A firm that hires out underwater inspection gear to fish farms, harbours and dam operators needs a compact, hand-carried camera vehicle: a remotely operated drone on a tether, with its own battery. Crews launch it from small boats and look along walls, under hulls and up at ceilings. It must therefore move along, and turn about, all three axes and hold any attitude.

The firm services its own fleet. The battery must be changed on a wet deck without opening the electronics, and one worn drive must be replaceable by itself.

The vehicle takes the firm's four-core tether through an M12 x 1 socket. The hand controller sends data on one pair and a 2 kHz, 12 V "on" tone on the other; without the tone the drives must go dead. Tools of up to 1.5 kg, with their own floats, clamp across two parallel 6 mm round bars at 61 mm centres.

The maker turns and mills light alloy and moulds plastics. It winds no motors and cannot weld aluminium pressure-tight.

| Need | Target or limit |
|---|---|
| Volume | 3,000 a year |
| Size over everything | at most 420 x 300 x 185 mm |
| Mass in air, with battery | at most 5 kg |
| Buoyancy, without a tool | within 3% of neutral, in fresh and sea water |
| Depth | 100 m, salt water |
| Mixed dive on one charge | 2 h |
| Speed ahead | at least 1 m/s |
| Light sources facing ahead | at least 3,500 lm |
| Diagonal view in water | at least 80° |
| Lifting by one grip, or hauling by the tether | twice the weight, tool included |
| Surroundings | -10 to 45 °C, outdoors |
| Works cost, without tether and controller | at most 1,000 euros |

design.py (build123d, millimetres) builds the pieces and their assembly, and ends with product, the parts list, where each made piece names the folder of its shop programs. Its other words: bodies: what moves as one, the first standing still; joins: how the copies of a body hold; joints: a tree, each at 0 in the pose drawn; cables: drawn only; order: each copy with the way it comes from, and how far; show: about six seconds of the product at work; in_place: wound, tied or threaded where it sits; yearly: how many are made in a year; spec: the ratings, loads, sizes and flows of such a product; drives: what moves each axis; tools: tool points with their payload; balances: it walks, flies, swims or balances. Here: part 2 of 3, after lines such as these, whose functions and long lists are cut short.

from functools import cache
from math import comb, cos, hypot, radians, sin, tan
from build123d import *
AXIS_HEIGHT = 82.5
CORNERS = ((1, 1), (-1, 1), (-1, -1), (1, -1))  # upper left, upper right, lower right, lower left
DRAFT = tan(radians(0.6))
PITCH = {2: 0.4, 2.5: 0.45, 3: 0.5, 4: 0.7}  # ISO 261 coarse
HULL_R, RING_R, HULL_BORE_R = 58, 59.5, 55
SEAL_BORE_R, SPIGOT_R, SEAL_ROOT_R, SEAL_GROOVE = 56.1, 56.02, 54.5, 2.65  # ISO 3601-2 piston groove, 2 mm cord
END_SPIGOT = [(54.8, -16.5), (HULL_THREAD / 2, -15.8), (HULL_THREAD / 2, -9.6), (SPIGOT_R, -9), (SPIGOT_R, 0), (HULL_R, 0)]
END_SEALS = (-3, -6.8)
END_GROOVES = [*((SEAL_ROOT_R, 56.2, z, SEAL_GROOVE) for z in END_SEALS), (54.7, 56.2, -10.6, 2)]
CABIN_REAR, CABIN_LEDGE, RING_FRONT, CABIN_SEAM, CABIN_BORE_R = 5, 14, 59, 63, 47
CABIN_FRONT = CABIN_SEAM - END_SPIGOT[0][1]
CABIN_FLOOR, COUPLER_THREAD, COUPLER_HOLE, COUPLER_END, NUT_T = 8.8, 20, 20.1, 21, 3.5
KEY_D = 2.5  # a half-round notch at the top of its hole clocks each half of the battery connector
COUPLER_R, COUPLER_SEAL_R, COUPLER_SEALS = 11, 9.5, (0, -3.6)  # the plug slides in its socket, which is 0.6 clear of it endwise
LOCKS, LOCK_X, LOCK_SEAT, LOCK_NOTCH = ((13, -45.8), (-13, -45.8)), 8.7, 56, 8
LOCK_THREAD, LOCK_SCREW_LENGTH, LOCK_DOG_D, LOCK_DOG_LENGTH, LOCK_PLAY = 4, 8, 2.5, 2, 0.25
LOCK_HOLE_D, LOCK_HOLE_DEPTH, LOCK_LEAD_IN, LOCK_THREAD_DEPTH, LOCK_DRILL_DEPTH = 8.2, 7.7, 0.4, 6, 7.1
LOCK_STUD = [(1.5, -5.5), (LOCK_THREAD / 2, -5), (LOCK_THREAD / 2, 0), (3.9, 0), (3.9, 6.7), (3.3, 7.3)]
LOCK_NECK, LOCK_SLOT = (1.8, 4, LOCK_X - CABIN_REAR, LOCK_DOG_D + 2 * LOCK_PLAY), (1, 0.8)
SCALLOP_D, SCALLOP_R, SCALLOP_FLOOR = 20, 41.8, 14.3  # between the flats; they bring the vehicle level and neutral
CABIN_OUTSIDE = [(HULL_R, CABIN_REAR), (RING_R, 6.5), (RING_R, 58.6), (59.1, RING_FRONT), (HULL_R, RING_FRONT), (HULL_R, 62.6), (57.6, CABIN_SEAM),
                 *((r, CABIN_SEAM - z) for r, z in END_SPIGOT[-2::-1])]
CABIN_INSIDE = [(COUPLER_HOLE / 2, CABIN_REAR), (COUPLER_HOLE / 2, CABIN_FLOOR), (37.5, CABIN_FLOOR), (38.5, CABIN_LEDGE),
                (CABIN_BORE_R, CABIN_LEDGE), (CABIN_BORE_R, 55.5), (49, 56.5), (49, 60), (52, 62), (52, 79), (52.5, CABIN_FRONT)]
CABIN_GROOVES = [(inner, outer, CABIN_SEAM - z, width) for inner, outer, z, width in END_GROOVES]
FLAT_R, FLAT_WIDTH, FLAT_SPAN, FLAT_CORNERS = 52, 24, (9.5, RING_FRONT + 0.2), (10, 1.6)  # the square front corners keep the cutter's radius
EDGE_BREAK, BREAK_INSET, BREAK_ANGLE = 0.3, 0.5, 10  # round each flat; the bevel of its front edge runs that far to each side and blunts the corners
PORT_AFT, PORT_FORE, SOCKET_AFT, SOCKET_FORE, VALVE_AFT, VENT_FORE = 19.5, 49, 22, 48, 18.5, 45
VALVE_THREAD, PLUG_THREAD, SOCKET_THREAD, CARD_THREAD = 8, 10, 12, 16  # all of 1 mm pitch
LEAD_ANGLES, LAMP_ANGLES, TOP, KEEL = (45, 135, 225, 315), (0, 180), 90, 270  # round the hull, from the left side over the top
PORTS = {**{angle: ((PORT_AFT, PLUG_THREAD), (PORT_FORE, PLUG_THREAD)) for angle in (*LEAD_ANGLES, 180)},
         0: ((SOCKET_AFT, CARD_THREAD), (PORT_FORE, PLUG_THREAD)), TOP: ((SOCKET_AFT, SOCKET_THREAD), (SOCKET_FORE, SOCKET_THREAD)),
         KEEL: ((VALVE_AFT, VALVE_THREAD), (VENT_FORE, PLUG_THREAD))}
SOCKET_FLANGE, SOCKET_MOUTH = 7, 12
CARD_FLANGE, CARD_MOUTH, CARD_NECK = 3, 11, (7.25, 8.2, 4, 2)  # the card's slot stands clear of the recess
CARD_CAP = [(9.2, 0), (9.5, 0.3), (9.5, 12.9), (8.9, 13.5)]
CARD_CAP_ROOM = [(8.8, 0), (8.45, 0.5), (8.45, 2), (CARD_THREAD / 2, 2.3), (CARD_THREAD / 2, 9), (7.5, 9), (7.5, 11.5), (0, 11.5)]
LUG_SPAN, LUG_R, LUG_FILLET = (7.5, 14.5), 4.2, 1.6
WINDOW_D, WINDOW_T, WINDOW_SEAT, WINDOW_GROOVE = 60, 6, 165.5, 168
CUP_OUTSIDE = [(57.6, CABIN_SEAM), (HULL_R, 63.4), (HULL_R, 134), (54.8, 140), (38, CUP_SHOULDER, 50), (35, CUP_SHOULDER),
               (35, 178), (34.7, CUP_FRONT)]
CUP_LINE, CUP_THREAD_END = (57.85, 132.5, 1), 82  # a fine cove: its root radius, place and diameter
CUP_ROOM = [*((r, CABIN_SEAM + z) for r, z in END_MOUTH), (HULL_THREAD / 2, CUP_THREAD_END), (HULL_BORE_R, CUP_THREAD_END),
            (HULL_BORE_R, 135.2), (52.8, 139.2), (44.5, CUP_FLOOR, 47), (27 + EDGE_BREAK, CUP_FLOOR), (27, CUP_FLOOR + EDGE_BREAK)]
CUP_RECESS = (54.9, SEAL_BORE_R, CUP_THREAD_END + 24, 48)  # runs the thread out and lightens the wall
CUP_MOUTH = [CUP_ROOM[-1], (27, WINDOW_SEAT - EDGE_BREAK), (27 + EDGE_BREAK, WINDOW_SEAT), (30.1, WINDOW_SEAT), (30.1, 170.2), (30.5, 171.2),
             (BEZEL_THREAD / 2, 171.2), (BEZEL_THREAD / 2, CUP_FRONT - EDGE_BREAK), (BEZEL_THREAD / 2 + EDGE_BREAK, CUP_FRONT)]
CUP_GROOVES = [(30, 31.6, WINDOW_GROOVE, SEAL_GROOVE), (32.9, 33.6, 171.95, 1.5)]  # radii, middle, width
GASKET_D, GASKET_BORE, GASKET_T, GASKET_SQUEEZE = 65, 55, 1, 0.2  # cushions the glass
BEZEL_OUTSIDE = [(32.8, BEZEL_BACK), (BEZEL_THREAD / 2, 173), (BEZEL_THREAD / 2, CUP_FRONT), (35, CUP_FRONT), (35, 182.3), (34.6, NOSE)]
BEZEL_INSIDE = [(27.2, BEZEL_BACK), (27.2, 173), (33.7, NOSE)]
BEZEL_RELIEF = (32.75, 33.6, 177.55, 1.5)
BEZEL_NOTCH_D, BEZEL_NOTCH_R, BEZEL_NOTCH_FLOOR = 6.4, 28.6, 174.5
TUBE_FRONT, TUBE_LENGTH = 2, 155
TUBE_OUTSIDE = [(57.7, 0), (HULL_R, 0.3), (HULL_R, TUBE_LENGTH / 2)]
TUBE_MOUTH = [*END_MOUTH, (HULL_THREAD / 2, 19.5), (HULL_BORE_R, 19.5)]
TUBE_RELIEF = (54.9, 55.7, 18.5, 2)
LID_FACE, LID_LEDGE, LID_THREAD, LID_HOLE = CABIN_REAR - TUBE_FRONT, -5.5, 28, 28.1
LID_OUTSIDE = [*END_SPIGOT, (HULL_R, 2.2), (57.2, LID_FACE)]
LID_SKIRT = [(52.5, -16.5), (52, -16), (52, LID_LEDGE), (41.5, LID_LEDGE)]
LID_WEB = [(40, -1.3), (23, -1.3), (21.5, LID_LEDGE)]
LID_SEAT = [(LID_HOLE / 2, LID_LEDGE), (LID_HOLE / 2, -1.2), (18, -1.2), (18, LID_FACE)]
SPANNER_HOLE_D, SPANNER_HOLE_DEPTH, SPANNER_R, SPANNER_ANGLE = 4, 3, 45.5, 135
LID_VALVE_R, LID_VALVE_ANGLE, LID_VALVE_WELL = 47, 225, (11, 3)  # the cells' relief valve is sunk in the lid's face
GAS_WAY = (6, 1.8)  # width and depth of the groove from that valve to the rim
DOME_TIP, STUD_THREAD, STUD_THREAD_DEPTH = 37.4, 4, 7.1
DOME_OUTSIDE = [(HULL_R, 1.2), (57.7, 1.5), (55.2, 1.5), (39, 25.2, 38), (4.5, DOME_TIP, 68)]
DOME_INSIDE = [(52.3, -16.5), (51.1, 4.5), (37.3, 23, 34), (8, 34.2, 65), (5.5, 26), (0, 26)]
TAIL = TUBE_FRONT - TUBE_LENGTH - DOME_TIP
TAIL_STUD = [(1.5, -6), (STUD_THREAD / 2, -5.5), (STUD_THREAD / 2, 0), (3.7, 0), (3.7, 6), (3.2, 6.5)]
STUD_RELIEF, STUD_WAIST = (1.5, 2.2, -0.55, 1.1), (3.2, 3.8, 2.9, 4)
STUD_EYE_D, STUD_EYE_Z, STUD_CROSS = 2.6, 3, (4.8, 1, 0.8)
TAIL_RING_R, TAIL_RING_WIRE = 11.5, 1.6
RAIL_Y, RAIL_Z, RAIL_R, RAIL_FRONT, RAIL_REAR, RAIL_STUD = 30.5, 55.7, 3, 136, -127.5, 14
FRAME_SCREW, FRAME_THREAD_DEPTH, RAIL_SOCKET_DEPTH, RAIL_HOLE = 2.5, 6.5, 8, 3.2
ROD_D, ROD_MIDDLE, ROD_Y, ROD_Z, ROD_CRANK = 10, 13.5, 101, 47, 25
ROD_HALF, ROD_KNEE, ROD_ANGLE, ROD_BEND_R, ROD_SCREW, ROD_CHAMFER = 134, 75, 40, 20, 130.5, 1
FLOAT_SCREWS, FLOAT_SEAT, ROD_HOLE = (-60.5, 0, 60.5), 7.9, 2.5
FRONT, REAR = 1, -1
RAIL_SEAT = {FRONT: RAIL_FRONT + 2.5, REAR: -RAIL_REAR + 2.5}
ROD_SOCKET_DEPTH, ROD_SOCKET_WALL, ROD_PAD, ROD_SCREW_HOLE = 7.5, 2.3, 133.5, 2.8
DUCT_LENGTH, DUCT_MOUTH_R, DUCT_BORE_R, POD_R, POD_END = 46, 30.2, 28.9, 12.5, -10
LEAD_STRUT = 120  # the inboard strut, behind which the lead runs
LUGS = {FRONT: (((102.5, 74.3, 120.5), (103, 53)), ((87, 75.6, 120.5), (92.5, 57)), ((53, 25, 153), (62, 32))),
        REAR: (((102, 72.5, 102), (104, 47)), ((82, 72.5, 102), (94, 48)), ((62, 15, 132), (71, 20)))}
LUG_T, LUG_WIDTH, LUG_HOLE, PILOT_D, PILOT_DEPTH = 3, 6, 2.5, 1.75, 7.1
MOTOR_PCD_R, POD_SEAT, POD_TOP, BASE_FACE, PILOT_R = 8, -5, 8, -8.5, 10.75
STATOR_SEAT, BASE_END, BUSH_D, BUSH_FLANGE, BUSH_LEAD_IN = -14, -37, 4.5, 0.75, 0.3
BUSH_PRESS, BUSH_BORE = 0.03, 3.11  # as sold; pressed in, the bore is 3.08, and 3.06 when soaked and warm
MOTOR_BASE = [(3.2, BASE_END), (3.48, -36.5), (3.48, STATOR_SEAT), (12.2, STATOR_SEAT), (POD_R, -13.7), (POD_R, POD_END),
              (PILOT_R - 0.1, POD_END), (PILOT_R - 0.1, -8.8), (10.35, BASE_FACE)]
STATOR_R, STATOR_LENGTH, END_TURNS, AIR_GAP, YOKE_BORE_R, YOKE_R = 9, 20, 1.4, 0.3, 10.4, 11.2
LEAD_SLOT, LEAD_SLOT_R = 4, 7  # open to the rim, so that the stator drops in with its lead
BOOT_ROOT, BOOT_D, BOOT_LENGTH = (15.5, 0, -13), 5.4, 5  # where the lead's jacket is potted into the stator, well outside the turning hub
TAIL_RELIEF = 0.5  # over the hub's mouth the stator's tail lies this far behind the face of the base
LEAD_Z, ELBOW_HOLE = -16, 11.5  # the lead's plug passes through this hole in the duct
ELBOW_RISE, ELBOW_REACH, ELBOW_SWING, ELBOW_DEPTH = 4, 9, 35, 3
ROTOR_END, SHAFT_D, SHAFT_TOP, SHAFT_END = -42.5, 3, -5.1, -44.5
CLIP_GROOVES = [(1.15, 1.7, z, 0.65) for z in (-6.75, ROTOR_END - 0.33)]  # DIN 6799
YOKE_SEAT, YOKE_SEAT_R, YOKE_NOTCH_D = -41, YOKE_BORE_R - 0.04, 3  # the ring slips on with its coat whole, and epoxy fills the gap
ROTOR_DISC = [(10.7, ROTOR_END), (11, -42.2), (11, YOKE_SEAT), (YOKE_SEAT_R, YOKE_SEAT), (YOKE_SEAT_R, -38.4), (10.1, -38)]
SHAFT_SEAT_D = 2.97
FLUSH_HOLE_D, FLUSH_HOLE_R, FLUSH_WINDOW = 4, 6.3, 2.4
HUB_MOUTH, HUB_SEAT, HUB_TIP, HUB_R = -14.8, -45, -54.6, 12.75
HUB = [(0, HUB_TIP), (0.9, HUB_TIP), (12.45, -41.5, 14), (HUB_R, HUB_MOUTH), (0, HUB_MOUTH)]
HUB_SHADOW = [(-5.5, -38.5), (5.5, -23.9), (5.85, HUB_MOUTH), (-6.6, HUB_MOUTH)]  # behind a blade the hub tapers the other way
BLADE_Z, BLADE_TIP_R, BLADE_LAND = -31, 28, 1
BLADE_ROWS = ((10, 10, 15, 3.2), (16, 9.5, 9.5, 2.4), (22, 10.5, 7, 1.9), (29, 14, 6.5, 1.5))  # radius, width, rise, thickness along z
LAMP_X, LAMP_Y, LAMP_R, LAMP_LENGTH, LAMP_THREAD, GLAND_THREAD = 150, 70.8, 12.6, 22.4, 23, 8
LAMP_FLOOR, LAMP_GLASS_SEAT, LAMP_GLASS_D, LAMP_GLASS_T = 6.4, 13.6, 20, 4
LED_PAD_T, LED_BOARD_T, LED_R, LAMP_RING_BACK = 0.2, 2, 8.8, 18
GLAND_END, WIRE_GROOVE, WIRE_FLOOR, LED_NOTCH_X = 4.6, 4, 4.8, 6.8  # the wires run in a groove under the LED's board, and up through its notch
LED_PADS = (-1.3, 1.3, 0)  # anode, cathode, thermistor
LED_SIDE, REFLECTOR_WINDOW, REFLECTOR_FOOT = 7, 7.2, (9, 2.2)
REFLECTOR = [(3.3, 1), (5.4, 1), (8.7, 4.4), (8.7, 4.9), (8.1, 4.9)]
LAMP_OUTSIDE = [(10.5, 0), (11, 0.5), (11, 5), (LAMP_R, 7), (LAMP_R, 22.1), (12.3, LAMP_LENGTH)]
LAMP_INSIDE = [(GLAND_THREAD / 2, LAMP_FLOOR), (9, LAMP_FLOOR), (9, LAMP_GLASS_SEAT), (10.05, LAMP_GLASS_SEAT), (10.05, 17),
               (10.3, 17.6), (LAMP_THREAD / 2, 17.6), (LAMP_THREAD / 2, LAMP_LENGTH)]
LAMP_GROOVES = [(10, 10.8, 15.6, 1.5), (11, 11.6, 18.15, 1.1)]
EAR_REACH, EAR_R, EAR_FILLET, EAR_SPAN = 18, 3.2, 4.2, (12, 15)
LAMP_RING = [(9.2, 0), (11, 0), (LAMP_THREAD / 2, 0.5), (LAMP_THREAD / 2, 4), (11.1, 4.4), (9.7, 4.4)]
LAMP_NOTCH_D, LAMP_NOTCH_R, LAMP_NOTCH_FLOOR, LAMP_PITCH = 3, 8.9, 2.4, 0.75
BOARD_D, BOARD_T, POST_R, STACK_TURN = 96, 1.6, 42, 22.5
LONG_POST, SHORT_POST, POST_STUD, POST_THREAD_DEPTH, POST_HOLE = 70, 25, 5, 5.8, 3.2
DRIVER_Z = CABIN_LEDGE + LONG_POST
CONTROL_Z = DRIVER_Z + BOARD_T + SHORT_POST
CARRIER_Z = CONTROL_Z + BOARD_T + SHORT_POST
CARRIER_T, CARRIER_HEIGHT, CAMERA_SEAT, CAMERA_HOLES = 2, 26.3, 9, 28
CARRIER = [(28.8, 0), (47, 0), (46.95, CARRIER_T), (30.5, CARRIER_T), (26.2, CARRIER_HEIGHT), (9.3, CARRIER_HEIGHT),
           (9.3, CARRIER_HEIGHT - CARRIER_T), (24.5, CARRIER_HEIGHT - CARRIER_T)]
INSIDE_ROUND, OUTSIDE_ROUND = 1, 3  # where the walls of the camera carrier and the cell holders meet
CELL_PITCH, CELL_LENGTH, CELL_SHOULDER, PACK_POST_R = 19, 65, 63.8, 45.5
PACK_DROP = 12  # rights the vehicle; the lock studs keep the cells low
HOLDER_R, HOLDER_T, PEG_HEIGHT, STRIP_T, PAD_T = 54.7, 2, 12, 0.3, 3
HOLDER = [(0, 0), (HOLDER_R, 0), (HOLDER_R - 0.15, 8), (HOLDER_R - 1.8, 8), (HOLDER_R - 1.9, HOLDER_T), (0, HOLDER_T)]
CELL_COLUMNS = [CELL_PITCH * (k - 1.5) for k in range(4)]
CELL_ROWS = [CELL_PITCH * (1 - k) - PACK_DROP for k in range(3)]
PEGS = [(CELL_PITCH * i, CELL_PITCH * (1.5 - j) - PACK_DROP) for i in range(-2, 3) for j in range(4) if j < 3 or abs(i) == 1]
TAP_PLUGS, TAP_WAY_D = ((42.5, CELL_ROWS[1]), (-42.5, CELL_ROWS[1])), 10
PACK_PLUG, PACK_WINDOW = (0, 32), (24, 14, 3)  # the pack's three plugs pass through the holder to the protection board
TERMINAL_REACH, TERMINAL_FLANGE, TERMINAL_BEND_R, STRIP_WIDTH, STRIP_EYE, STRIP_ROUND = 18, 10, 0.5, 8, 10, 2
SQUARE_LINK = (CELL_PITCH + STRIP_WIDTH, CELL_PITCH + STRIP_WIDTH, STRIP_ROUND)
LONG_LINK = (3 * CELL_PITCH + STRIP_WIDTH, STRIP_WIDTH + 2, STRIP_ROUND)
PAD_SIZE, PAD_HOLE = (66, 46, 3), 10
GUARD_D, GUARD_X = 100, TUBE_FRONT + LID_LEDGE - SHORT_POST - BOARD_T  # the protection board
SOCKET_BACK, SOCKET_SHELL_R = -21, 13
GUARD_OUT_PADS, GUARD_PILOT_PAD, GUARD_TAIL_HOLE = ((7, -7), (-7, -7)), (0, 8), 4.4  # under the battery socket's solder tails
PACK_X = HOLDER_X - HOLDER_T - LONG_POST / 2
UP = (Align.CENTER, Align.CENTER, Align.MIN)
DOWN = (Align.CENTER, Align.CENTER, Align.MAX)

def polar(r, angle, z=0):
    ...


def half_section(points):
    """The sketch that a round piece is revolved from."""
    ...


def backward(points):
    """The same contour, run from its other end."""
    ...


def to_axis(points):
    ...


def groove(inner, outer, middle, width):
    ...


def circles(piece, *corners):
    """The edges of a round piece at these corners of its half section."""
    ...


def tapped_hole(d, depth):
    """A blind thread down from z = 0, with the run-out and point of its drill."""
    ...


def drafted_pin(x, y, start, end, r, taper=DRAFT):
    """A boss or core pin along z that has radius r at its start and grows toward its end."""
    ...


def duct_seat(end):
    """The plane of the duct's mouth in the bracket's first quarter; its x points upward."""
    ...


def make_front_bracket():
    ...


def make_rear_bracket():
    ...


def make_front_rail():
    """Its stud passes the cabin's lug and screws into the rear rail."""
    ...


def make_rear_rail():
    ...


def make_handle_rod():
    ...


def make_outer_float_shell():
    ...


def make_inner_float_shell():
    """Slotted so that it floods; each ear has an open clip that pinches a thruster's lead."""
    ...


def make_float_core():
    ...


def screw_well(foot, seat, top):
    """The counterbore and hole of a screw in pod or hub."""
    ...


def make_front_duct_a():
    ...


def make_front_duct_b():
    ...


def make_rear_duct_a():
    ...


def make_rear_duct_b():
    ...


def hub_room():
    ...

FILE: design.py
@cache
def make_right_propeller():
    with BuildPart() as blade:
        for radius, width, rise, thick in BLADE_ROWS:
            with BuildSketch(Plane((radius, 0, BLADE_Z), x_dir=(0, 1, 0), z_dir=(1, 0, 0))):
                with BuildLine():
                    for side in (1, -1):
                        land = side * BLADE_LAND / 2
                        Bezier((-width / 2, land - rise / 2), (0, side * thick - land), (width / 2, land + rise / 2))
                        Line((side * width / 2, (side * rise - BLADE_LAND) / 2), (side * width / 2, (side * rise + BLADE_LAND) / 2))
                make_face()
        loft()
        Cylinder(BLADE_TIP_R, 2 * DUCT_LENGTH, rotation=(0, 0, 180), mode=Mode.INTERSECT)
    with BuildPart() as shadow:
        with BuildSketch(Plane.YZ):
            Polygon(*HUB_SHADOW, align=None)
        extrude(amount=BLADE_TIP_R)
        add(drafted_pin(0, 0, HUB_MOUTH, ROTOR_END, HUB_R + 0.1), mode=Mode.INTERSECT)
    with BuildPart() as propeller:
        revolve(half_section(HUB), Axis.Z)
        with PolarLocations(0, 3):
            add(shadow.part)
            add(blade.part)
        add(hub_room(), mode=Mode.SUBTRACT)
        with PolarLocations(MOTOR_PCD_R, 3):
            add(screw_well(ROTOR_END, HUB_SEAT, HUB_TIP), mode=Mode.SUBTRACT)
    return propeller.part


def make_left_propeller():
    return mirror(make_right_propeller(), about=Plane.XZ)


def make_motor_base():
    with BuildPart() as base:
        revolve(to_axis(MOTOR_BASE), Axis.Z)
        Hole(BUSH_D / 2)
        chamfer(base.edges().filter_by(GeomType.CIRCLE).group_by(SortBy.RADIUS)[0], BUSH_LEAD_IN)
        with BuildSketch(Plane.XY.offset(STATOR_SEAT)):
            SlotCenterPoint((POD_R, 0), (LEAD_SLOT_R, 0), LEAD_SLOT)
        extrude(amount=BASE_FACE - STATOR_SEAT, mode=Mode.SUBTRACT)
        with PolarLocations(MOTOR_PCD_R, 3, 60):
            Hole(1)
    return base.part


def make_rotor_disc():
    """Three notches take the tabs of the magnet ring; three holes flood and flush the thrust bush."""
    with BuildPart() as disc:
        revolve(to_axis(ROTOR_DISC), Axis.Z)
        with Locations((0, 0, ROTOR_DISC[-1][1])):
            Hole(SHAFT_SEAT_D / 2)
            with PolarLocations(MOTOR_PCD_R, 3):
                Hole(1)
            with PolarLocations(FLUSH_HOLE_R, 3, 60):
                Hole(FLUSH_HOLE_D / 2)
        with Locations((0, 0, ROTOR_END)), PolarLocations(YOKE_R, 3, 60):
            Cylinder(YOKE_NOTCH_D / 2, YOKE_SEAT - ROTOR_END, align=UP, mode=Mode.SUBTRACT)
    return disc.part


def make_rotor_shaft():
    with BuildPart() as shaft:
        with Locations((0, 0, SHAFT_END)):
            Cylinder(SHAFT_D / 2, SHAFT_TOP - SHAFT_END, align=UP)
        chamfer(shaft.edges().filter_by(GeomType.CIRCLE), 0.3)
        for sizes in CLIP_GROOVES:
            revolve(groove(*sizes), Axis.Z, mode=Mode.SUBTRACT)
    return shaft.part


def boot_plane():
    """Its z points at the hole in the duct."""
    return Plane(BOOT_ROOT, z_dir=Vector(DUCT_MOUTH_R - ELBOW_DEPTH, 0, LEAD_Z) - BOOT_ROOT)


def make_stator():
    """Nine wound teeth in epoxy; the tail brings out the lead and keys it to the base."""
    with BuildPart() as stator:
        with BuildSketch(Plane.XY.offset(STATOR_SEAT - END_TURNS)):
            Circle(STATOR_R)
            with PolarLocations(STATOR_R, 9, 20):
                Rectangle(1.2, 1.2, mode=Mode.SUBTRACT)
        extrude(amount=-STATOR_LENGTH)
        with BuildSketch(Plane.XY.offset(STATOR_SEAT)):
            Circle(4.8)
            with PolarLocations(6.3, 9):
                Rectangle(4, 3)
        extrude(amount=-STATOR_LENGTH - 2 * END_TURNS)
        with BuildSketch(Plane.XY.offset(STATOR_SEAT)):
            SlotCenterPoint(((LEAD_SLOT_R + BOOT_ROOT[0]) / 2, 0), (LEAD_SLOT_R, 0), LEAD_SLOT - 0.2)
        extrude(amount=POD_END - STATOR_SEAT - 0.3)
        with BuildSketch(Plane.XZ):
            with Locations((0, STATOR_SEAT)):
                Polygon((STATOR_R, 0), (DUCT_BORE_R, 0), (DUCT_BORE_R, TAIL_RELIEF), (YOKE_BORE_R, TAIL_RELIEF), align=None)
        extrude(amount=LEAD_SLOT, both=True, mode=Mode.SUBTRACT)
        with Locations(boot_plane()):
            Cylinder(BOOT_D / 2, BOOT_LENGTH, align=UP)
        Cylinder(3.5, 100, mode=Mode.SUBTRACT)
    return stator.part


def make_magnet_ring():
    top = STATOR_SEAT - END_TURNS
    with BuildPart() as ring:
        revolve(half_section([(YOKE_BORE_R, YOKE_SEAT), (YOKE_R, YOKE_SEAT), (YOKE_R, top), (YOKE_BORE_R, top)]), Axis.Z)
        with Locations((0, 0, top)), PolarLocations(STATOR_R + AIR_GAP, 12):
            Box(1.2, 4.2, STATOR_LENGTH, align=(Align.MIN, Align.CENTER, Align.MAX))
        with Locations((0, 0, YOKE_SEAT)), PolarLocations(YOKE_BORE_R, 3, 60):
            Box(0.7, 2.4, 1, align=(Align.MIN, Align.CENTER, Align.MAX))
    return ring.part


def make_bush():
    with BuildPart() as bush:
        Cylinder(3.75, BUSH_FLANGE, align=UP)
        Cylinder((BUSH_D + BUSH_PRESS) / 2, 5 - BUSH_FLANGE, align=DOWN)
        Hole(BUSH_BORE / 2)
    return bush.part


def make_shaft_clip():
    with BuildPart() as clip:
        with BuildSketch():
            Circle(3)
            Circle(1.15, mode=Mode.SUBTRACT)
            Rectangle(4, 1.94, align=(Align.MIN, Align.CENTER), mode=Mode.SUBTRACT)
        extrude(amount=0.6)
    return clip.part


def make_lead_elbow():
    """A split strain relief: it is closed round the lead and snapped into the duct's wall."""
    with BuildPart() as elbow:
        with Locations((ELBOW_REACH, 0, ELBOW_RISE)):
            Cylinder(3.4, ELBOW_REACH + 3.5, align=DOWN, rotation=(0, 90, 0))
        fillet(elbow.edges().sort_by(Axis.X)[0], 1.5)
        stem = ELBOW_HOLE / 2
        revolve(to_axis([(stem - 0.6, -ELBOW_DEPTH), (stem + 0.4, -2), (stem, -2), (stem, 0), (stem + 1, 0), (stem + 0.7, 0.9), (3, 1.4), (2.7, ELBOW_RISE)]), Axis.Z)
    return elbow.part


# ---------------------------------------------------------------- hull
def port_plane(angle, z):
    return Plane(polar(FLAT_R, angle, z), x_dir=(0, 0, 1), z_dir=polar(1, angle))


def lock_seat(across):
    """Where the head of a lock screw bears; z points down."""
    return Plane((across, -LOCK_SEAT, LOCK_X), x_dir=(0, 0, 1), z_dir=(0, -1, 0))


def flat_outline(front_corner=FLAT_CORNERS[1]):
    """A recessed flat, x along the hull."""
    with BuildSketch() as flat:
        with Locations((FLAT_SPAN[0], 0)):
            Rectangle(FLAT_SPAN[1] - FLAT_SPAN[0], FLAT_WIDTH, align=(Align.MIN, Align.CENTER))
        fillet(flat.vertices().group_by(Axis.X)[0], FLAT_CORNERS[0])
        fillet(flat.vertices().group_by(Axis.X)[-1], front_corner)
    return flat.sketch


def front_edge_break():
    """The bevel along the front edge of the left flat."""
    root, along, height = HULL_R - EDGE_BREAK - BREAK_INSET, FLAT_SPAN[1] - BREAK_INSET, 3
    with BuildPart() as bevel:
        revolve(Rot(0, 0, -BREAK_ANGLE) * half_section([(root, along), (root + height, along - height), (root + height, along + height)]), Axis.Z, 2 * BREAK_ANGLE)
        with Locations([Plane(polar(root, angle, along), z_dir=(1, 0, 0)) for angle in (BREAK_ANGLE, -BREAK_ANGLE)]):
            Cone(0, height, height, align=UP)
    return bevel.part


def lug_outline(blend=LUG_FILLET):
    with BuildSketch() as lugs:
        Circle(RING_R)
        with GridLocations(2 * RAIL_Y, 2 * RAIL_Z, 2, 2):
            Circle(LUG_R)
        fillet([v for v in lugs.vertices() if abs(hypot(v.X, v.Y) - RING_R) < 0.01 and abs(v.Y) > 1], blend)
    return lugs.sketch


def make_cabin_body():
    bevel = front_edge_break()
    with BuildPart() as cabin:
        revolve(Rot(0, 0, STACK_TURN) * to_axis([*CABIN_OUTSIDE[:2], (RING_R, CABIN_FRONT)]), Axis.Z)
        extrude(Plane.XY.offset(LUG_SPAN[0]) * lug_outline(), amount=LUG_SPAN[1] - LUG_SPAN[0])
        for angle in PORTS:
            extrude(port_plane(angle, 0) * flat_outline(), amount=RING_R - FLAT_R + 1, mode=Mode.SUBTRACT)
        rims = cabin.faces().sort_by(SortBy.AREA)[-1].inner_wires().sort_by(SortBy.LENGTH)[-len(PORTS):]
        chamfer(rims.edges(), EDGE_BREAK)
        beyond = [(RING_R + 1, CABIN_FRONT), (RING_R + 1, CABIN_OUTSIDE[2][1] - 1)]
        revolve(Rot(0, 0, STACK_TURN) * half_section([*CABIN_OUTSIDE[3:], *beyond]), Axis.Z, mode=Mode.SUBTRACT)
        with PolarLocations(0, len(PORTS)):
            add(bevel, mode=Mode.SUBTRACT)
        revolve(to_axis(CABIN_INSIDE), Axis.Z, mode=Mode.SUBTRACT)
        for sizes in CABIN_GROOVES:
            revolve(groove(*sizes), Axis.Z, mode=Mode.SUBTRACT)
        for angle, ports in PORTS.items():
            for z, thread in ports:
                with Locations(port_plane(angle, z)):
                    Cylinder(thread / 2, 7, align=DOWN, mode=Mode.SUBTRACT)
        with Locations((0, COUPLER_THREAD / 2, CABIN_REAR)):
            Cylinder(KEY_D / 2, CABIN_FLOOR - CABIN_REAR, align=UP, mode=Mode.SUBTRACT)
        for across, high in LOCKS:
            with Locations(Plane((across, high, CABIN_REAR), z_dir=(0, 0, -1))):
                CounterSinkHole(LOCK_HOLE_D / 2, LOCK_HOLE_D / 2 + LOCK_LEAD_IN, LOCK_HOLE_DEPTH, 90)
            with BuildSketch(lock_seat(across)):
                SlotCenterPoint((-LOCK_NOTCH / 2, 0), (0, 0), LOCK_NOTCH)
            extrude(amount=RING_R - LOCK_SEAT, mode=Mode.SUBTRACT)
            with Locations(lock_seat(across)):
                Cylinder(LOCK_THREAD / 2, LOCK_SEAT + high, align=DOWN, mode=Mode.SUBTRACT)
        with Locations((0, 0, SCALLOP_FLOOR)), PolarLocations(SCALLOP_R, 8, STACK_TURN):
            Cylinder(SCALLOP_D / 2, CABIN_FRONT, align=UP, rotation=(0, 0, 180), mode=Mode.SUBTRACT)
        with Locations((0, 0, LUG_SPAN[0])), GridLocations(2 * RAIL_Y, 2 * RAIL_Z, 2, 2):
            Cylinder(RAIL_HOLE / 2, LUG_SPAN[1] - LUG_SPAN[0], align=UP, mode=Mode.SUBTRACT)
        with Locations((0, 0, CABIN_LEDGE)), PolarLocations(POST_R, 4, 45 + STACK_TURN):
            add(tapped_hole(3, POST_THREAD_DEPTH), mode=Mode.SUBTRACT)
    return cabin.part


def turned(outside, inside=(), grooves=()):
    """A piece that the lathe alone shapes, or the blank of one."""
    with BuildPart() as piece:
        revolve(half_section([*outside, *backward(inside)]) if inside else to_axis(outside), Axis.Z)
        for sizes in grooves:
            revolve(groove(*sizes), Axis.Z, mode=Mode.SUBTRACT)
    return piece.part


def make_front_cup():
    root, place, across = CUP_LINE
    with BuildPart() as cup:
        add(turned(CUP_OUTSIDE, [*CUP_ROOM, *CUP_MOUTH[1:]], [*CUP_GROOVES, CUP_RECESS]))
        with Locations((0, 0, place)):
            Torus(root + across / 2, across / 2, mode=Mode.SUBTRACT)
    return cup.part


def notched(blank, diameter, radius, floor):
    """Four notches for a pin spanner."""
    with BuildPart() as ring:
        add(blank)
        with Locations((0, 0, floor)), PolarLocations(radius, 4):
            Cylinder(diameter / 2, 20, align=UP, mode=Mode.SUBTRACT)
    return ring.part

def make_bezel():
    return notched(turned(BEZEL_OUTSIDE, BEZEL_INSIDE, [BEZEL_RELIEF]), BEZEL_NOTCH_D, BEZEL_NOTCH_R, BEZEL_NOTCH_FLOOR)


def make_window_gasket():
    return flat_ring(GASKET_D, GASKET_BORE, GASKET_T)


def make_card_plug():
    return turned([*CARD_CAP, (0, CARD_CAP[-1][1])], CARD_CAP_ROOM)


def make_battery_tube():
    with BuildPart() as tube:
        add(turned(TUBE_OUTSIDE, [*TUBE_MOUTH, (HULL_BORE_R, TUBE_LENGTH / 2)], [TUBE_RELIEF]))
        mirror(about=Plane.XY.offset(TUBE_LENGTH / 2))
    return tube.part


def make_battery_lid():
    with BuildPart() as lid:
        add(turned(LID_OUTSIDE, [*LID_SKIRT, *LID_WEB, *LID_SEAT], END_GROOVES))
        with Locations((0, 0, LID_LEDGE)), PolarLocations(PACK_POST_R, 4):
            add(tapped_hole(3, POST_THREAD_DEPTH), rotation=(180, 0, 0), mode=Mode.SUBTRACT)
        with Locations((0, 0, LID_FACE)), PolarLocations(SPANNER_R, 2, SPANNER_ANGLE):
            Hole(SPANNER_HOLE_D / 2, SPANNER_HOLE_DEPTH)
        with Locations([(*at, LID_FACE) for at in LOCKS]):
            Hole(LOCK_THREAD / 2, LOCK_THREAD_DEPTH)
            Hole((LOCK_THREAD - PITCH[LOCK_THREAD]) / 2, LOCK_DRILL_DEPTH)
        with Locations((0, LID_THREAD / 2)):
            Hole(KEY_D / 2)
        well = Plane(polar(LID_VALVE_R, LID_VALVE_ANGLE, LID_FACE), x_dir=polar(1, LID_VALVE_ANGLE), z_dir=(0, 0, 1))
        with Locations(well):
            CounterBoreHole(VALVE_THREAD / 2, LID_VALVE_WELL[0] / 2, LID_VALVE_WELL[1])
            Box(HULL_R, *GAS_WAY, align=(Align.MIN, Align.CENTER, Align.MAX), mode=Mode.SUBTRACT)
    return lid.part


def make_battery_dome():
    with BuildPart() as dome:
        add(turned([*END_SPIGOT, *DOME_OUTSIDE, (0, DOME_TIP)], DOME_INSIDE, END_GROOVES))
        with Locations((0, 0, DOME_TIP)):
            add(tapped_hole(STUD_THREAD, STUD_THREAD_DEPTH), mode=Mode.SUBTRACT)
    return dome.part


def make_tail_stud():
    with BuildPart() as stud:
        add(turned(TAIL_STUD, grooves=[STUD_RELIEF, STUD_WAIST]))
        with Locations((0, 0, STUD_EYE_Z)):
            Cylinder(STUD_EYE_D / 2, 10, rotation=(0, 90, 0), mode=Mode.SUBTRACT)
        with BuildSketch(Plane.XY.offset(TAIL_STUD[-1][1])):
            for angle in (0, 90):
                SlotOverall(*STUD_CROSS[:2], rotation=angle)
        extrude(amount=-STUD_CROSS[2], mode=Mode.SUBTRACT)
    return stud.part


def make_lock_stud():
    with BuildPart() as stud:
        add(turned(LOCK_STUD, grooves=[STUD_RELIEF, LOCK_NECK]))
        with Locations((0, 0, LOCK_STUD[-1][1])):
            Box(LOCK_HOLE_D, *LOCK_SLOT, align=DOWN, mode=Mode.SUBTRACT)
    return stud.part


def make_lock_screw():
    """Tightened on its head. Three turns back free the stud, and leave the screw in the cabin."""
    r, dog, shoulder = LOCK_THREAD / 2, LOCK_DOG_D / 2, LOCK_DOG_LENGTH - LOCK_SCREW_LENGTH
    with BuildPart() as screw:
        add(turned([(dog, -LOCK_SCREW_LENGTH), (dog, shoulder), (r, shoulder + 0.5), (r, 0), (3.5, 0), (3.5, 2.5), (3.2, 2.8)]))  # DIN 7984 head
        with BuildSketch(screw.faces().sort_by(Axis.Z)[-1]):
            RegularPolygon(1.25, 6, major_radius=False)
        extrude(amount=-2.3, mode=Mode.SUBTRACT)
    return screw.part


def make_socket():
    with BuildPart() as socket:
        revolve(to_axis([(6, -7), (6, 0), (9, 0), (9, SOCKET_FLANGE - 1), (7.8, SOCKET_FLANGE), (6, SOCKET_FLANGE), (6, SOCKET_MOUTH)]), Axis.Z)
        chamfer(socket.edges().sort_by(Axis.Z)[-1], 0.4)
        with Locations((0, 0, 7)):
            Cylinder(4.8, 5, align=UP, mode=Mode.SUBTRACT)
            with PolarLocations(2.2, 4, 45):
                Cylinder(0.5, 4, align=UP)
            with Locations((0, -4.4)):
                Cylinder(1.1, 5, align=UP)
    return socket.part


def make_battery_plug():
    with BuildPart() as plug:
        add(turned([(2.5, -15.5), (3, -15), (3, -6.8), (COUPLER_R - 0.6, -6.8), (COUPLER_R, -5.8), (COUPLER_R, 3.5), (15, 3.5), (15, CABIN_REAR),
                    (COUPLER_THREAD / 2, CABIN_REAR), (COUPLER_THREAD / 2, CABIN_LEDGE), (8, CABIN_LEDGE), (8, COUPLER_END)],
                   grooves=[(COUPLER_SEAL_R, COUPLER_R, z, SEAL_GROOVE) for z in COUPLER_SEALS]))
        with Locations((0, COUPLER_THREAD / 2, CABIN_REAR)):
            Cylinder(KEY_D / 2 - 0.03, 3, align=UP)
    return plug.part


def make_battery_socket():
    """The room round its contact takes the air that the plug pushes in, at 0.7 bar: 27 N on the hand."""
    with BuildPart() as socket:
        add(turned([(0, SOCKET_BACK), (SOCKET_SHELL_R, SOCKET_BACK), (SOCKET_SHELL_R, -10), (LID_THREAD / 2, -10), (LID_THREAD / 2, -1.2), (17.5, -1.2), (17.5, 0.9)],
                   [(0, -18.5), (3, -18.5), (3, -10), (4.5, -10), (4.5, -18.5), (COUPLER_R + 0.1, -18.5), (COUPLER_R + 0.1, -0.1), (COUPLER_R + 0.6, 0.9)]))
        with Locations((0, LID_THREAD / 2, -1.2)):
            Cylinder(KEY_D / 2 - 0.03, 3, align=DOWN)
    return socket.part


# ---------------------------------------------------------------- lamps
def ear_outline():
    with BuildSketch() as ears:
        Circle(LAMP_R)
        SlotCenterToCenter(2 * EAR_REACH, 2 * EAR_R)
        fillet([v for v in ears.vertices() if abs(v.X) < LAMP_R], EAR_FILLET)
    return ears.sketch


def make_lamp_body():
    with BuildPart() as body:
        revolve(to_axis(LAMP_OUTSIDE), Axis.Z)
        extrude(Plane.XY.offset(EAR_SPAN[0]) * ear_outline(), amount=EAR_SPAN[1] - EAR_SPAN[0])
        revolve(to_axis([(GLAND_THREAD / 2, 0), *LAMP_INSIDE]), Axis.Z, mode=Mode.SUBTRACT)
        for sizes in LAMP_GROOVES:
            revolve(groove(*sizes), Axis.Z, mode=Mode.SUBTRACT)
        with PolarLocations(EAR_REACH, 2):
            Hole(LUG_HOLE / 2)
        with BuildSketch(Plane.XY.offset(WIRE_FLOOR)):
            SlotCenterPoint((LED_NOTCH_X / 2, 0), (LED_NOTCH_X, 0), WIRE_GROOVE)
        extrude(amount=LAMP_FLOOR - WIRE_FLOOR, mode=Mode.SUBTRACT)
    return body.part


def make_lamp_ring():
    return notched(turned(LAMP_RING[1:-1], [LAMP_RING[0], LAMP_RING[-1]]), LAMP_NOTCH_D, LAMP_NOTCH_R, LAMP_NOTCH_FLOOR)


def notched_disc(thickness):
    with BuildPart() as disc:
        Cylinder(LED_R, thickness, align=UP)
        with Locations((LED_NOTCH_X, 0)):
            Box(LED_R, WIRE_GROOVE, thickness, align=(Align.MIN, Align.CENTER, Align.MIN), mode=Mode.SUBTRACT)
    return disc.part


def make_led():
    """Its three solder tags lie on the front, over the notch."""
    with BuildPart() as led:
        add(notched_disc(LED_BOARD_T))
        Box(LED_SIDE, LED_SIDE, 3, align=UP)
        Cylinder(2.8, 4, align=UP)
        with Locations([(LED_NOTCH_X - 0.4, y, LED_BOARD_T) for y in LED_PADS]):
            Box(2.2, 0.9, 0.3, align=(Align.MIN, Align.CENTER, Align.MIN))
    return led.part


def make_reflector():
    """Plain white plastic. Its square foot is stuck down round the LED, 1.9 from the solder tags."""
    side, height = REFLECTOR_FOOT
    with BuildPart() as reflector:
        Box(side, side, height, align=UP)
        revolve(to_axis([REFLECTOR[0], REFLECTOR[-1]]), Axis.Z, mode=Mode.SUBTRACT)
        revolve(half_section(REFLECTOR), Axis.Z)
        Box(REFLECTOR_WINDOW, REFLECTOR_WINDOW, LAMP_LENGTH, mode=Mode.SUBTRACT)
    return reflector.part


# ---------------------------------------------------------------- inside the cabin and the capsule
def round_board(diameter, post_r, first_post):
    with BuildPart() as board:
        Cylinder(diameter / 2, BOARD_T, align=UP)
        with PolarLocations(post_r, 4, first_post):
            Hole(POST_HOLE / 2)
    return board.part


def make_driver_board():
    return round_board(BOARD_D, POST_R, 45)


def make_control_board():
    return round_board(BOARD_D, POST_R, 45)


def make_protection_board():
    with BuildPart() as board:
        add(round_board(GUARD_D, PACK_POST_R, 0))
        with Locations(*GUARD_OUT_PADS):
            Hole(GUARD_TAIL_HOLE / 2)
    return board.part


def make_camera_carrier():
    """A hat whose crown masks the cabin behind the window."""
    posts = [(x * CAMERA_HOLES / 2, y * CAMERA_HOLES / 2) for x, y in CORNERS]
    with BuildPart() as carrier:
        revolve(half_section(CARRIER), Axis.Z)
        fillet(circles(carrier, CARRIER[0], CARRIER[4]), OUTSIDE_ROUND)
        fillet(circles(carrier, CARRIER[3], CARRIER[7]), INSIDE_ROUND)
        add([drafted_pin(x, y, CAMERA_SEAT, CARRIER_HEIGHT - 1, 2.2) for x, y in posts])
        fillet(carrier.edges(Select.NEW), INSIDE_ROUND)
        add([drafted_pin(x, y, CAMERA_SEAT + 8.6, CAMERA_SEAT, PILOT_D / 2 - 0.03) for x, y in posts], mode=Mode.SUBTRACT)
        with PolarLocations(POST_R, 4, 45 + STACK_TURN):
            Hole(1.7)
    return carrier.part


def make_camera():
    with BuildPart() as camera:
        Box(33, 33, BOARD_T, align=DOWN)
        fillet(camera.edges().filter_by(Axis.Z), 2.4)
        with GridLocations(CAMERA_HOLES, CAMERA_HOLES, 2, 2):
            Hole(1.25)
        Box(18, 18, 5, align=UP)
        revolve(half_section([(0, 5), (7, 5), (7, 13), (9, 13), (9, 17.8), (6.5, 17.8), (6, 17.2), (0, 18.7, 13)]), Axis.Z)
    return camera.part


def make_card_reader():
    """A bulkhead with a threaded neck for the cap; the card stands 2.5 mm out of its end, and springs out at a push."""
    r = CARD_THREAD / 2
    with BuildPart() as reader:
        add(turned([(r, -7), (r, 0), (9.5, 0), (9.5, CARD_FLANGE), (r, CARD_FLANGE), (r, CARD_MOUTH - 0.6), (r - 0.6, CARD_MOUTH)], grooves=[CARD_NECK]))
        with Locations((0, 0, CARD_MOUTH)):
            Box(11.4, 1.2, 12.5, align=DOWN, mode=Mode.SUBTRACT)  # microSD
    return reader.part


def make_cell_holder():
    """A tray whose hollow pegs stand between the cells; its rim guides the pack in the tube."""
    with BuildPart() as holder:
        revolve(half_section(HOLDER), Axis.Z)
        fillet(circles(holder, HOLDER[1]), OUTSIDE_ROUND)
        fillet(circles(holder, HOLDER[4]), INSIDE_ROUND)
        add([drafted_pin(x, y, PEG_HEIGHT, 1, 4) for x, y in PEGS])
        fillet(holder.edges(Select.NEW), INSIDE_ROUND)
        add([drafted_pin(x, y, 0, PEG_HEIGHT, 2.6) for x, y in PEGS], mode=Mode.SUBTRACT)
        with PolarLocations(PACK_POST_R, 4):
            Hole(1.7)
        with Locations(*TAP_PLUGS):
            Hole(TAP_WAY_D / 2)
        with BuildSketch():
            with Locations(PACK_PLUG):
                RectangleRounded(*PACK_WINDOW)
        extrude(amount=HOLDER_T, mode=Mode.SUBTRACT)
    return holder.part


def make_square_link():
    with BuildPart() as link:
        with BuildSketch():
            RectangleRounded(*SQUARE_LINK)
            Circle(STRIP_EYE / 2, mode=Mode.SUBTRACT)
        extrude(amount=STRIP_T)
    return link.part


def make_long_link():
    with BuildPart() as link:
        with BuildSketch():
            RectangleRounded(*LONG_LINK)
        extrude(amount=STRIP_T)
    return link.part


def make_terminal_strip():
    """Joins a pair of cells. The pack's lead is soldered along its flange before it is welded on."""
    width, back = CELL_PITCH + STRIP_WIDTH, -STRIP_WIDTH / 2
    outer = TERMINAL_REACH + STRIP_T
    with BuildPart() as strip:
        with BuildSketch(Plane.YZ) as section:
            Polygon((back, 0), (TERMINAL_REACH, 0), (TERMINAL_REACH, -TERMINAL_FLANGE), (outer, -TERMINAL_FLANGE), (outer, STRIP_T), (back, STRIP_T), align=None)
            fillet(section.vertices().sort_by_distance((outer, STRIP_T))[0], TERMINAL_BEND_R + STRIP_T)
            fillet(section.vertices().sort_by_distance((TERMINAL_REACH, 0))[0], TERMINAL_BEND_R)
        extrude(amount=width / 2, both=True)
        fillet([*strip.edges().filter_by(Axis.Z).group_by(Axis.Y)[0], *strip.edges().filter_by(Axis.Y).group_by(Axis.Z)[0]], STRIP_ROUND)
        with Locations((0, CELL_PITCH / 2)):
            Hole(STRIP_EYE / 2)
    return strip.part


def make_cell_pad():
    with BuildPart() as pad:
        with BuildSketch():
            RectangleRounded(*PAD_SIZE)
            with GridLocations(CELL_PITCH, CELL_PITCH, 3, 2):
                Circle(PAD_HOLE / 2, mode=Mode.SUBTRACT)
        extrude(amount=PAD_T)
    return pad.part


# ---------------------------------------------------------------- standard parts
def pan_screw(d, length, head_d, head_h, point=0.12):
    """ISO 7045, or a tapping screw if it has a long point."""
    tip = (d / 2 - min(point, 0.4) * d, -length)
    with BuildPart() as screw:
        revolve(to_axis([tip, (d / 2, point * d - length), (d / 2, 0), (head_d / 2, 0), (head_d / 2, 0.45 * head_h), (0.3 * head_d, head_h, d)]), Axis.Z)
        with Locations((0, 0, head_h)):
            Box(0.5 * head_d, 0.13 * head_d, head_h, mode=Mode.SUBTRACT)
            Box(0.13 * head_d, 0.5 * head_d, head_h, mode=Mode.SUBTRACT)
    return screw.part


def o_ring(bore, cord):
    with BuildPart() as ring:
        Torus((bore + cord) / 2, cord / 2)
    return ring.part


def flat_ring(outside, bore, thickness):
    with BuildPart() as ring:
        Cylinder(outside / 2, thickness, align=UP)
        Hole(bore / 2)
    return ring.part


def thin_nut(d):
    with BuildPart() as nut:
        with BuildSketch():
            RegularPolygon(d / 2 + 2, 6, major_radius=False)
            Circle(d / 2, mode=Mode.SUBTRACT)
        extrude(amount=NUT_T)
    return nut.part


def hex_post(length):
    with BuildPart() as post:
        with BuildSketch():
            RegularPolygon(2.5, 6, major_radius=False)
        extrude(amount=length)
        Cylinder(1.5, POST_STUD, align=DOWN)
        with Locations((0, 0, length)):
            Hole(1.5, 8)
    return post.part


def block(length, width, height):
    with BuildPart() as box:
        Box(length, width, height, align=UP)
        fillet(box.edges().filter_by(Axis.Z), 1)
    return box.part


# ---------------------------------------------------------------- where everything stands
def spot(x, y=0, z=0):
    return Vector(x, y, z + AXIS_HEIGHT)


def facing(origin, z_dir, x_dir=None):
    return Plane(origin, x_dir=x_dir, z_dir=z_dir).location


def on_axis(x, end):
    """A frame on the hull's axis whose z looks forward or aft, and whose y is up."""
    return facing(spot(x), (end, 0, 0), (0, end, 0))


def point(frame, *at):
    return (frame * Pos(*at)).position


def way(frame, direction=(0, 0, 1)):
    return point(frame, *direction) - frame.position


def from_quarter(v, end, side, level):
    return Vector(end * v.Z, side * v.X, level * v.Y)


def thruster_seat(*station):
    seat = duct_seat(station[0])
    return facing(spot(*from_quarter(seat.origin, *station)), from_quarter(seat.z_dir, *station), from_quarter(seat.x_dir, *station))


def elbow_seat(seat, hand, end, level):
    out = way(seat, polar(1, hand * LEAD_STRUT))
    run = Vector(-end * cos(radians(ELBOW_SWING)), 0, level * sin(radians(ELBOW_SWING)))
    return facing(point(seat, *polar(DUCT_MOUTH_R - (LEAD_Z - 3) * DRAFT, hand * LEAD_STRUT, LEAD_Z)), out, run - out * run.dot(out))


HULL = on_axis(0, FRONT)
STACK = HULL * Rot(0, 0, STACK_TURN)
LID, DOME = on_axis(TUBE_FRONT, FRONT), on_axis(TUBE_FRONT - TUBE_LENGTH, REAR)
PACK, PACK_BACK = on_axis(PACK_X, FRONT), on_axis(PACK_X, REAR)
STATIONS = [(end, side, level) for end in (FRONT, REAR) for side, level in CORNERS]
HANDS = [end * side * level for end, side, level in STATIONS]
SEATS = [thruster_seat(*station) for station in STATIONS]
MOTORS = [seat * Rot(0, 0, hand * LEAD_STRUT) for seat, hand in zip(SEATS, HANDS)]
ELBOWS = [elbow_seat(seat, hand, end, level) for seat, hand, (end, _, level) in zip(SEATS, HANDS, STATIONS)]
LEAD_PORTS = [HULL * port_plane(angle, z).location for z in (PORT_FORE, PORT_AFT) for angle in LEAD_ANGLES]
LAMP_PORTS = [HULL * port_plane(angle, PORT_FORE).location for angle in LAMP_ANGLES]
SOCKET_PORTS = [HULL * port_plane(TOP, z).location for z in (SOCKET_AFT, SOCKET_FORE)]
CARD_PORT, DEPTH_PORT = HULL * port_plane(0, SOCKET_AFT).location, HULL * port_plane(180, PORT_AFT).location
VENT_PORT, VALVE_PORT = (HULL * port_plane(KEEL, z).location for z in (VENT_FORE, VALVE_AFT))
LAMPS = [facing(spot(LAMP_X, side * LAMP_Y), (1, 0, 0), (0, 1, 0)) for side in (1, -1)]
FLOATS = [facing(spot(ROD_MIDDLE, side * ROD_Y, level * ROD_Z), (0, side, 0), (-side * level, 0, 0)) for side, level in CORNERS]
POSTS = [Pos(polar(POST_R, 45 + 90 * k)) for k in range(4)]
PACK_POSTS = [Pos(polar(PACK_POST_R, 90 * k)) for k in range(4)]
FLIP = Rot(0, 180, 0)
CELL_END = CELL_LENGTH / 2
CELLS = [PACK * Pos(x, y) * Rot(0, 180 * ((x < 0) + row), 0) * Pos(0, 0, -CELL_END) for row, y in enumerate(CELL_ROWS) for x in CELL_COLUMNS]
ROD_PADS = [facing(spot(ROD_MIDDLE + end * ROD_SCREW, y * ROD_PAD, z * ROD_Z), (0, y, 0)) for end, y, z in STATIONS]

if __name__ == "__main__":
    m2x6, m2x8, m2x16 = (pan_screw(2, length, 4, 1.6) for length in (6, 8, 16))
    rail_screw, rod_screw = (pan_screw(FRAME_SCREW, length, 5, 2.1) for length in (8, 12))
    m3x6, tapping_screw = pan_screw(3, 6, 5.6, 2.4), pan_screw(2.2, 9.5, 4.2, 1.8, 0.8)
    front_rail, rear_rail, handle_rod = make_front_rail(), make_rear_rail(), make_handle_rod()
    outer_shell, inner_shell, float_core = make_outer_float_shell(), make_inner_float_shell(), make_float_core()
    insert = turned([(1.5, -3), (1.5, 0)], [(1, -3), (1, 0)])
    right_propeller, left_propeller = make_right_propeller(), make_left_propeller()
    motor_base, stator, bush, lead_elbow = make_motor_base(), make_stator(), make_bush(), make_lead_elbow()
    rotor_disc, magnet_ring, rotor_shaft, shaft_clip = make_rotor_disc(), make_magnet_ring(), make_rotor_shaft(), make_shaft_clip()
    lead_plug = turned([(5, -7), (5, 0), (7.8, 0), (7.8, 2.4), (7.2, 3), (5.5, 3), (5.5, 14.2), (4.7, 15), (3.8, 15), (3.2, 18)])
    socket, hull_seal = make_socket(), o_ring(2 * SEAL_ROOT_R, 2)
    socket_cap = turned([(7, SOCKET_FLANGE), (7, 17.4), (6.4, 18, 0.6), (0, 18)], [(6, SOCKET_FLANGE), (6, 13), (0, 13)])
    depth_sensor = turned([(5, -7), (5, 0), (7.8, 0), (7.8, 12.4), (7.2, 13), (1.5, 13), (1.5, 10)])
    vent_plug = turned([(5, -7), (5, 0), (7.3, 0), (7.3, 8), (6.8, 8.5)])
    cabin_valve = turned([(2, -2), (2, -7), (4, -7), (4, 0), (6.2, 0), (6.2, 1.5), (4.3, 2.2), (4.3, 10.6), (3.9, 11)])
    capsule_valve = turned([(2, -1), (2, -5.5), (4, -5.5), (4, 0), (5.1, 0), (5.1, 1.5), (3, 1.5), (3, 1.2)])
    lock_stud, lock_screw, plug_seal = make_lock_stud(), make_lock_screw(), o_ring(2 * COUPLER_SEAL_R, 2)
    lamp_body, lamp_ring, led, reflector = make_lamp_body(), make_lamp_ring(), make_led(), make_reflector()
    lamp_glass, lamp_seal = turned([(9.7, 0), (10, 0.3), (10, LAMP_GLASS_T)]), o_ring(LAMP_GLASS_D, 1)
    lamp_gasket, thermal_pad = flat_ring(22, 18, 0.5), notched_disc(LED_PAD_T)
    lamp_gland = turned([(3, -7), (3.6, -2.5), (5.5, -2.5), (5.5, 0), (4, 0), (4, GLAND_END), (3, GLAND_END), (3, 2.5)])
    long_post, short_post = hex_post(LONG_POST), hex_post(SHORT_POST)
    cell = turned([(8.8, 0), (9.2, 0.5), (9.2, 63.3), (8.8, CELL_SHOULDER), (3.3, CELL_SHOULDER), (3.3, CELL_LENGTH)])
    cell_ring, thrust_washer = flat_ring(17.6, 9, 0.3), flat_ring(7, 3.2, 0.5)
    cell_holder, cell_pad, square_link, terminal_strip = make_cell_holder(), make_cell_pad(), make_square_link(), make_terminal_strip()

    assembly = Compound(children=[
        HULL * make_cabin_body(),  # Cabin body-1
        HULL * make_front_cup(),  # Front cup-1
        HULL * make_bezel(),  # Bezel-1
        HULL * Pos(0, 0, WINDOW_SEAT) * turned([(29.5, 0), (WINDOW_D / 2, 0.5), (WINDOW_D / 2, WINDOW_T)]),  # Window-1
        HULL * Pos(0, 0, WINDOW_GROOVE) * o_ring(WINDOW_D, 2),  # Window seal-1
        HULL * Pos(0, 0, WINDOW_SEAT + WINDOW_T) * make_window_gasket(),  # Window gasket-1
        *[HULL * Pos(0, 0, CABIN_SEAM - z) * hull_seal for z in END_SEALS],  # Hull seal
        *[end * Pos(0, 0, z) * hull_seal for end in (LID, DOME) for z in END_SEALS],  # Hull seal
        *[port * lead_plug for port in LEAD_PORTS + LAMP_PORTS],  # Lead plug
        SOCKET_PORTS[0] * socket,  # Tether socket-1
        SOCKET_PORTS[1] * socket,  # Accessory socket-1
        SOCKET_PORTS[1] * socket_cap,  # Socket cap-1
        CARD_PORT * Pos(0, 0, CARD_FLANGE) * make_card_plug(),  # Card port cap-1
        CARD_PORT * Pos(0, 0, CARD_NECK[2]) * o_ring(2 * CARD_NECK[0], 1.5),  # Card port seal-1
        CARD_PORT * make_card_reader(),  # Card reader-1
        HULL * Pos(0, -24, CABIN_FLOOR) * block(30, 14, 4),  # Desiccant-1
        DEPTH_PORT * depth_sensor,  # Depth sensor-1
        VENT_PORT * vent_plug,  # Vent plug-1
        VALVE_PORT * cabin_valve,  # Cabin relief valve-1
        *[HULL * lock_seat(across).location * lock_screw for across, _ in LOCKS],  # Lock screw
        HULL * make_battery_plug(),  # Battery plug-1
        HULL * Pos(0, 0, CABIN_FLOOR) * thin_nut(COUPLER_THREAD),  # Battery plug nut-1
        *[HULL * Pos(0, 0, z) * plug_seal for z in COUPLER_SEALS],  # Battery plug seal
        *[STACK * post * Pos(0, 0, CABIN_LEDGE) * long_post for post in POSTS],  # Long standoff
        STACK * Pos(0, 0, DRIVER_Z) * make_driver_board(),  # Driver board-1
        *[STACK * post * Pos(0, 0, z + BOARD_T) * short_post for z in (DRIVER_Z, CONTROL_Z) for post in POSTS],  # Short standoff
        STACK * Pos(0, 0, CONTROL_Z) * make_control_board(),  # Control board-1
        HULL * Pos(0, 0, CARRIER_Z) * make_camera_carrier(),  # Camera carrier-1
        *[STACK * post * Pos(0, 0, CARRIER_Z + CARRIER_T) * m3x6 for post in POSTS],  # Stack screw
        HULL * Pos(0, 0, CARRIER_Z + CAMERA_SEAT) * make_camera(),  # Camera-1
        *[HULL * Pos(x * CAMERA_HOLES / 2, y * CAMERA_HOLES / 2, CARRIER_Z + CAMERA_SEAT - BOARD_T) * FLIP * tapping_screw for x, y in CORNERS],  # Camera screw

        on_axis(TUBE_FRONT, REAR) * make_battery_tube(),  # Capsule tube-1
        LID * make_battery_lid(),  # Capsule lid-1
        LID * Pos(polar(LID_VALVE_R, LID_VALVE_ANGLE, LID_FACE - LID_VALVE_WELL[1])) * capsule_valve,  # Capsule relief valve-1
        *[LID * Pos(*at, LID_FACE) * lock_stud for at in LOCKS],  # Lock stud
        LID * make_battery_socket(),  # Battery socket-1
        LID * Pos(0, 0, LID_LEDGE - NUT_T) * thin_nut(LID_THREAD),  # Battery socket nut-1
        DOME * make_battery_dome(),  # Capsule dome-1
        on_axis(TAIL, REAR) * make_tail_stud(),  # Tail stud-1
        on_axis(TAIL, REAR) * Pos(0, 0.25 - TAIL_RING_R, STUD_EYE_Z) * o_ring(2 * TAIL_RING_R - TAIL_RING_WIRE, TAIL_RING_WIRE),  # Tail ring-1
        *[on_axis(TUBE_FRONT + LID_LEDGE, REAR) * post * short_post for post in PACK_POSTS],  # Short standoff

        on_axis(GUARD_X, FRONT) * make_protection_board(),  # Protection board-1
        *[on_axis(GUARD_X, REAR) * post * short_post for post in PACK_POSTS],  # Short standoff
        *[end * Pos(0, 0, -LONG_POST / 2 - HOLDER_T) * cell_holder for end in (PACK_BACK, PACK)],  # Cell holder
        *[PACK_BACK * post * Pos(0, 0, -LONG_POST / 2) * long_post for post in PACK_POSTS],  # Long standoff
        *[PACK_BACK * post * Pos(0, 0, LONG_POST / 2 + HOLDER_T) * m3x6 for post in PACK_POSTS],  # Stack screw
        *[place * cell for place in CELLS],  # Cell
        *[place * Pos(0, 0, CELL_SHOULDER) * cell_ring for place in CELLS],  # Insulating ring
        *[PACK * Pos(x, CELL_ROWS[1] - CELL_PITCH / 2, CELL_END) * square_link for x in (CELL_PITCH, -CELL_PITCH)],  # Square link
        *[PACK_BACK * Pos(x, CELL_ROWS[1] + CELL_PITCH / 2, CELL_END) * square_link for x in (-CELL_PITCH, CELL_PITCH)],  # Square link
        PACK_BACK * Pos(0, CELL_ROWS[2], CELL_END) * make_long_link(),  # Long link-1
        *[PACK * Pos(x, CELL_ROWS[0], CELL_END) * terminal_strip for x in (CELL_PITCH, -CELL_PITCH)],  # Terminal strip
        *[end * Pos(0, -PACK_DROP, CELL_END + STRIP_T) * cell_pad for end in (PACK, PACK_BACK)],  # Cell pad
        PACK * Pos(CELL_COLUMNS[2], CELL_ROWS[0] + 9.2, 10) * Rot(-90, 0, 0) * block(4, 8, 2),  # Thermistor-1

        HULL * make_front_bracket(),  # Front bracket-1
        on_axis(0, REAR) * make_rear_bracket(),  # Rear bracket-1
        *[HULL * Pos(y * RAIL_Y, z * RAIL_Z, LUG_SPAN[1]) * front_rail for y, z in CORNERS],  # Front rail
        *[HULL * Pos(y * RAIL_Y, z * RAIL_Z, LUG_SPAN[0]) * FLIP * rear_rail for y, z in CORNERS],  # Rear rail
        *[facing(spot(end * RAIL_SEAT[end], y * RAIL_Y, z * RAIL_Z), (end, 0, 0)) * rail_screw for end, y, z in STATIONS],  # Rail screw
        *[facing(spot(ROD_MIDDLE, y * ROD_Y, z * ROD_Z), (0, 0, y), (1, 0, 0)) * handle_rod for y, z in CORNERS],  # Handle rod
        *[pad * rod_screw for pad in ROD_PADS],  # Rod screw
        *[place * outer_shell for place in FLOATS],  # Outer float shell
        *[place * FLIP * inner_shell for place in FLOATS],  # Inner float shell
        *[place * Rot(turn, 0, 0) * Pos(0, 0, ROD_D / 2) * float_core for place in FLOATS for turn in (-90, 90)],  # Float core
        *[place * Pos(x, 0, ROD_D / 2 + 0.1) * FLIP * insert for place in FLOATS for x in FLOAT_SCREWS],  # Float insert
        *[place * Pos(x, 0, -FLOAT_SEAT) * FLIP * m2x16 for place in FLOATS for x in FLOAT_SCREWS],  # Float screw

        *[seat * make_front_duct_a() for seat in SEATS[0:4:2]],  # Front duct A
        *[seat * make_front_duct_b() for seat in SEATS[1:4:2]],  # Front duct B
        *[seat * make_rear_duct_a() for seat in SEATS[5:8:2]],  # Rear duct A
        *[seat * make_rear_duct_b() for seat in SEATS[4:8:2]],  # Rear duct B
        *[facing(spot(end * (z - LUG_T), side * x, level * y), (-end, 0, 0)) * tapping_screw for end, side, level in STATIONS for (x, y, z), _ in LUGS[end]],  # Duct screw
        *[place * lead_elbow for place in ELBOWS],  # Lead elbow
        *[motor * motor_base for motor in MOTORS],  # Motor base
        *[motor * stator for motor in MOTORS],  # Stator
        *[motor * end * bush for motor in MOTORS for end in (Pos(0, 0, BASE_FACE), Pos(0, 0, BASE_END) * FLIP)],  # Bush
        *[seat * Pos(polar(MOTOR_PCD_R, angle, POD_SEAT)) * m2x8 for seat in SEATS for angle in (60, 180, 300)],  # Pod screw
        *[seat * rotor_disc for seat in SEATS],  # Rotor disc
        *[seat * magnet_ring for seat in SEATS],  # Rotor ring
        *[seat * rotor_shaft for seat in SEATS],  # Rotor shaft
        *[seat * Pos(0, 0, CLIP_GROOVES[0][2] - 0.3) * FLIP * thrust_washer for seat in SEATS],  # Thrust washer
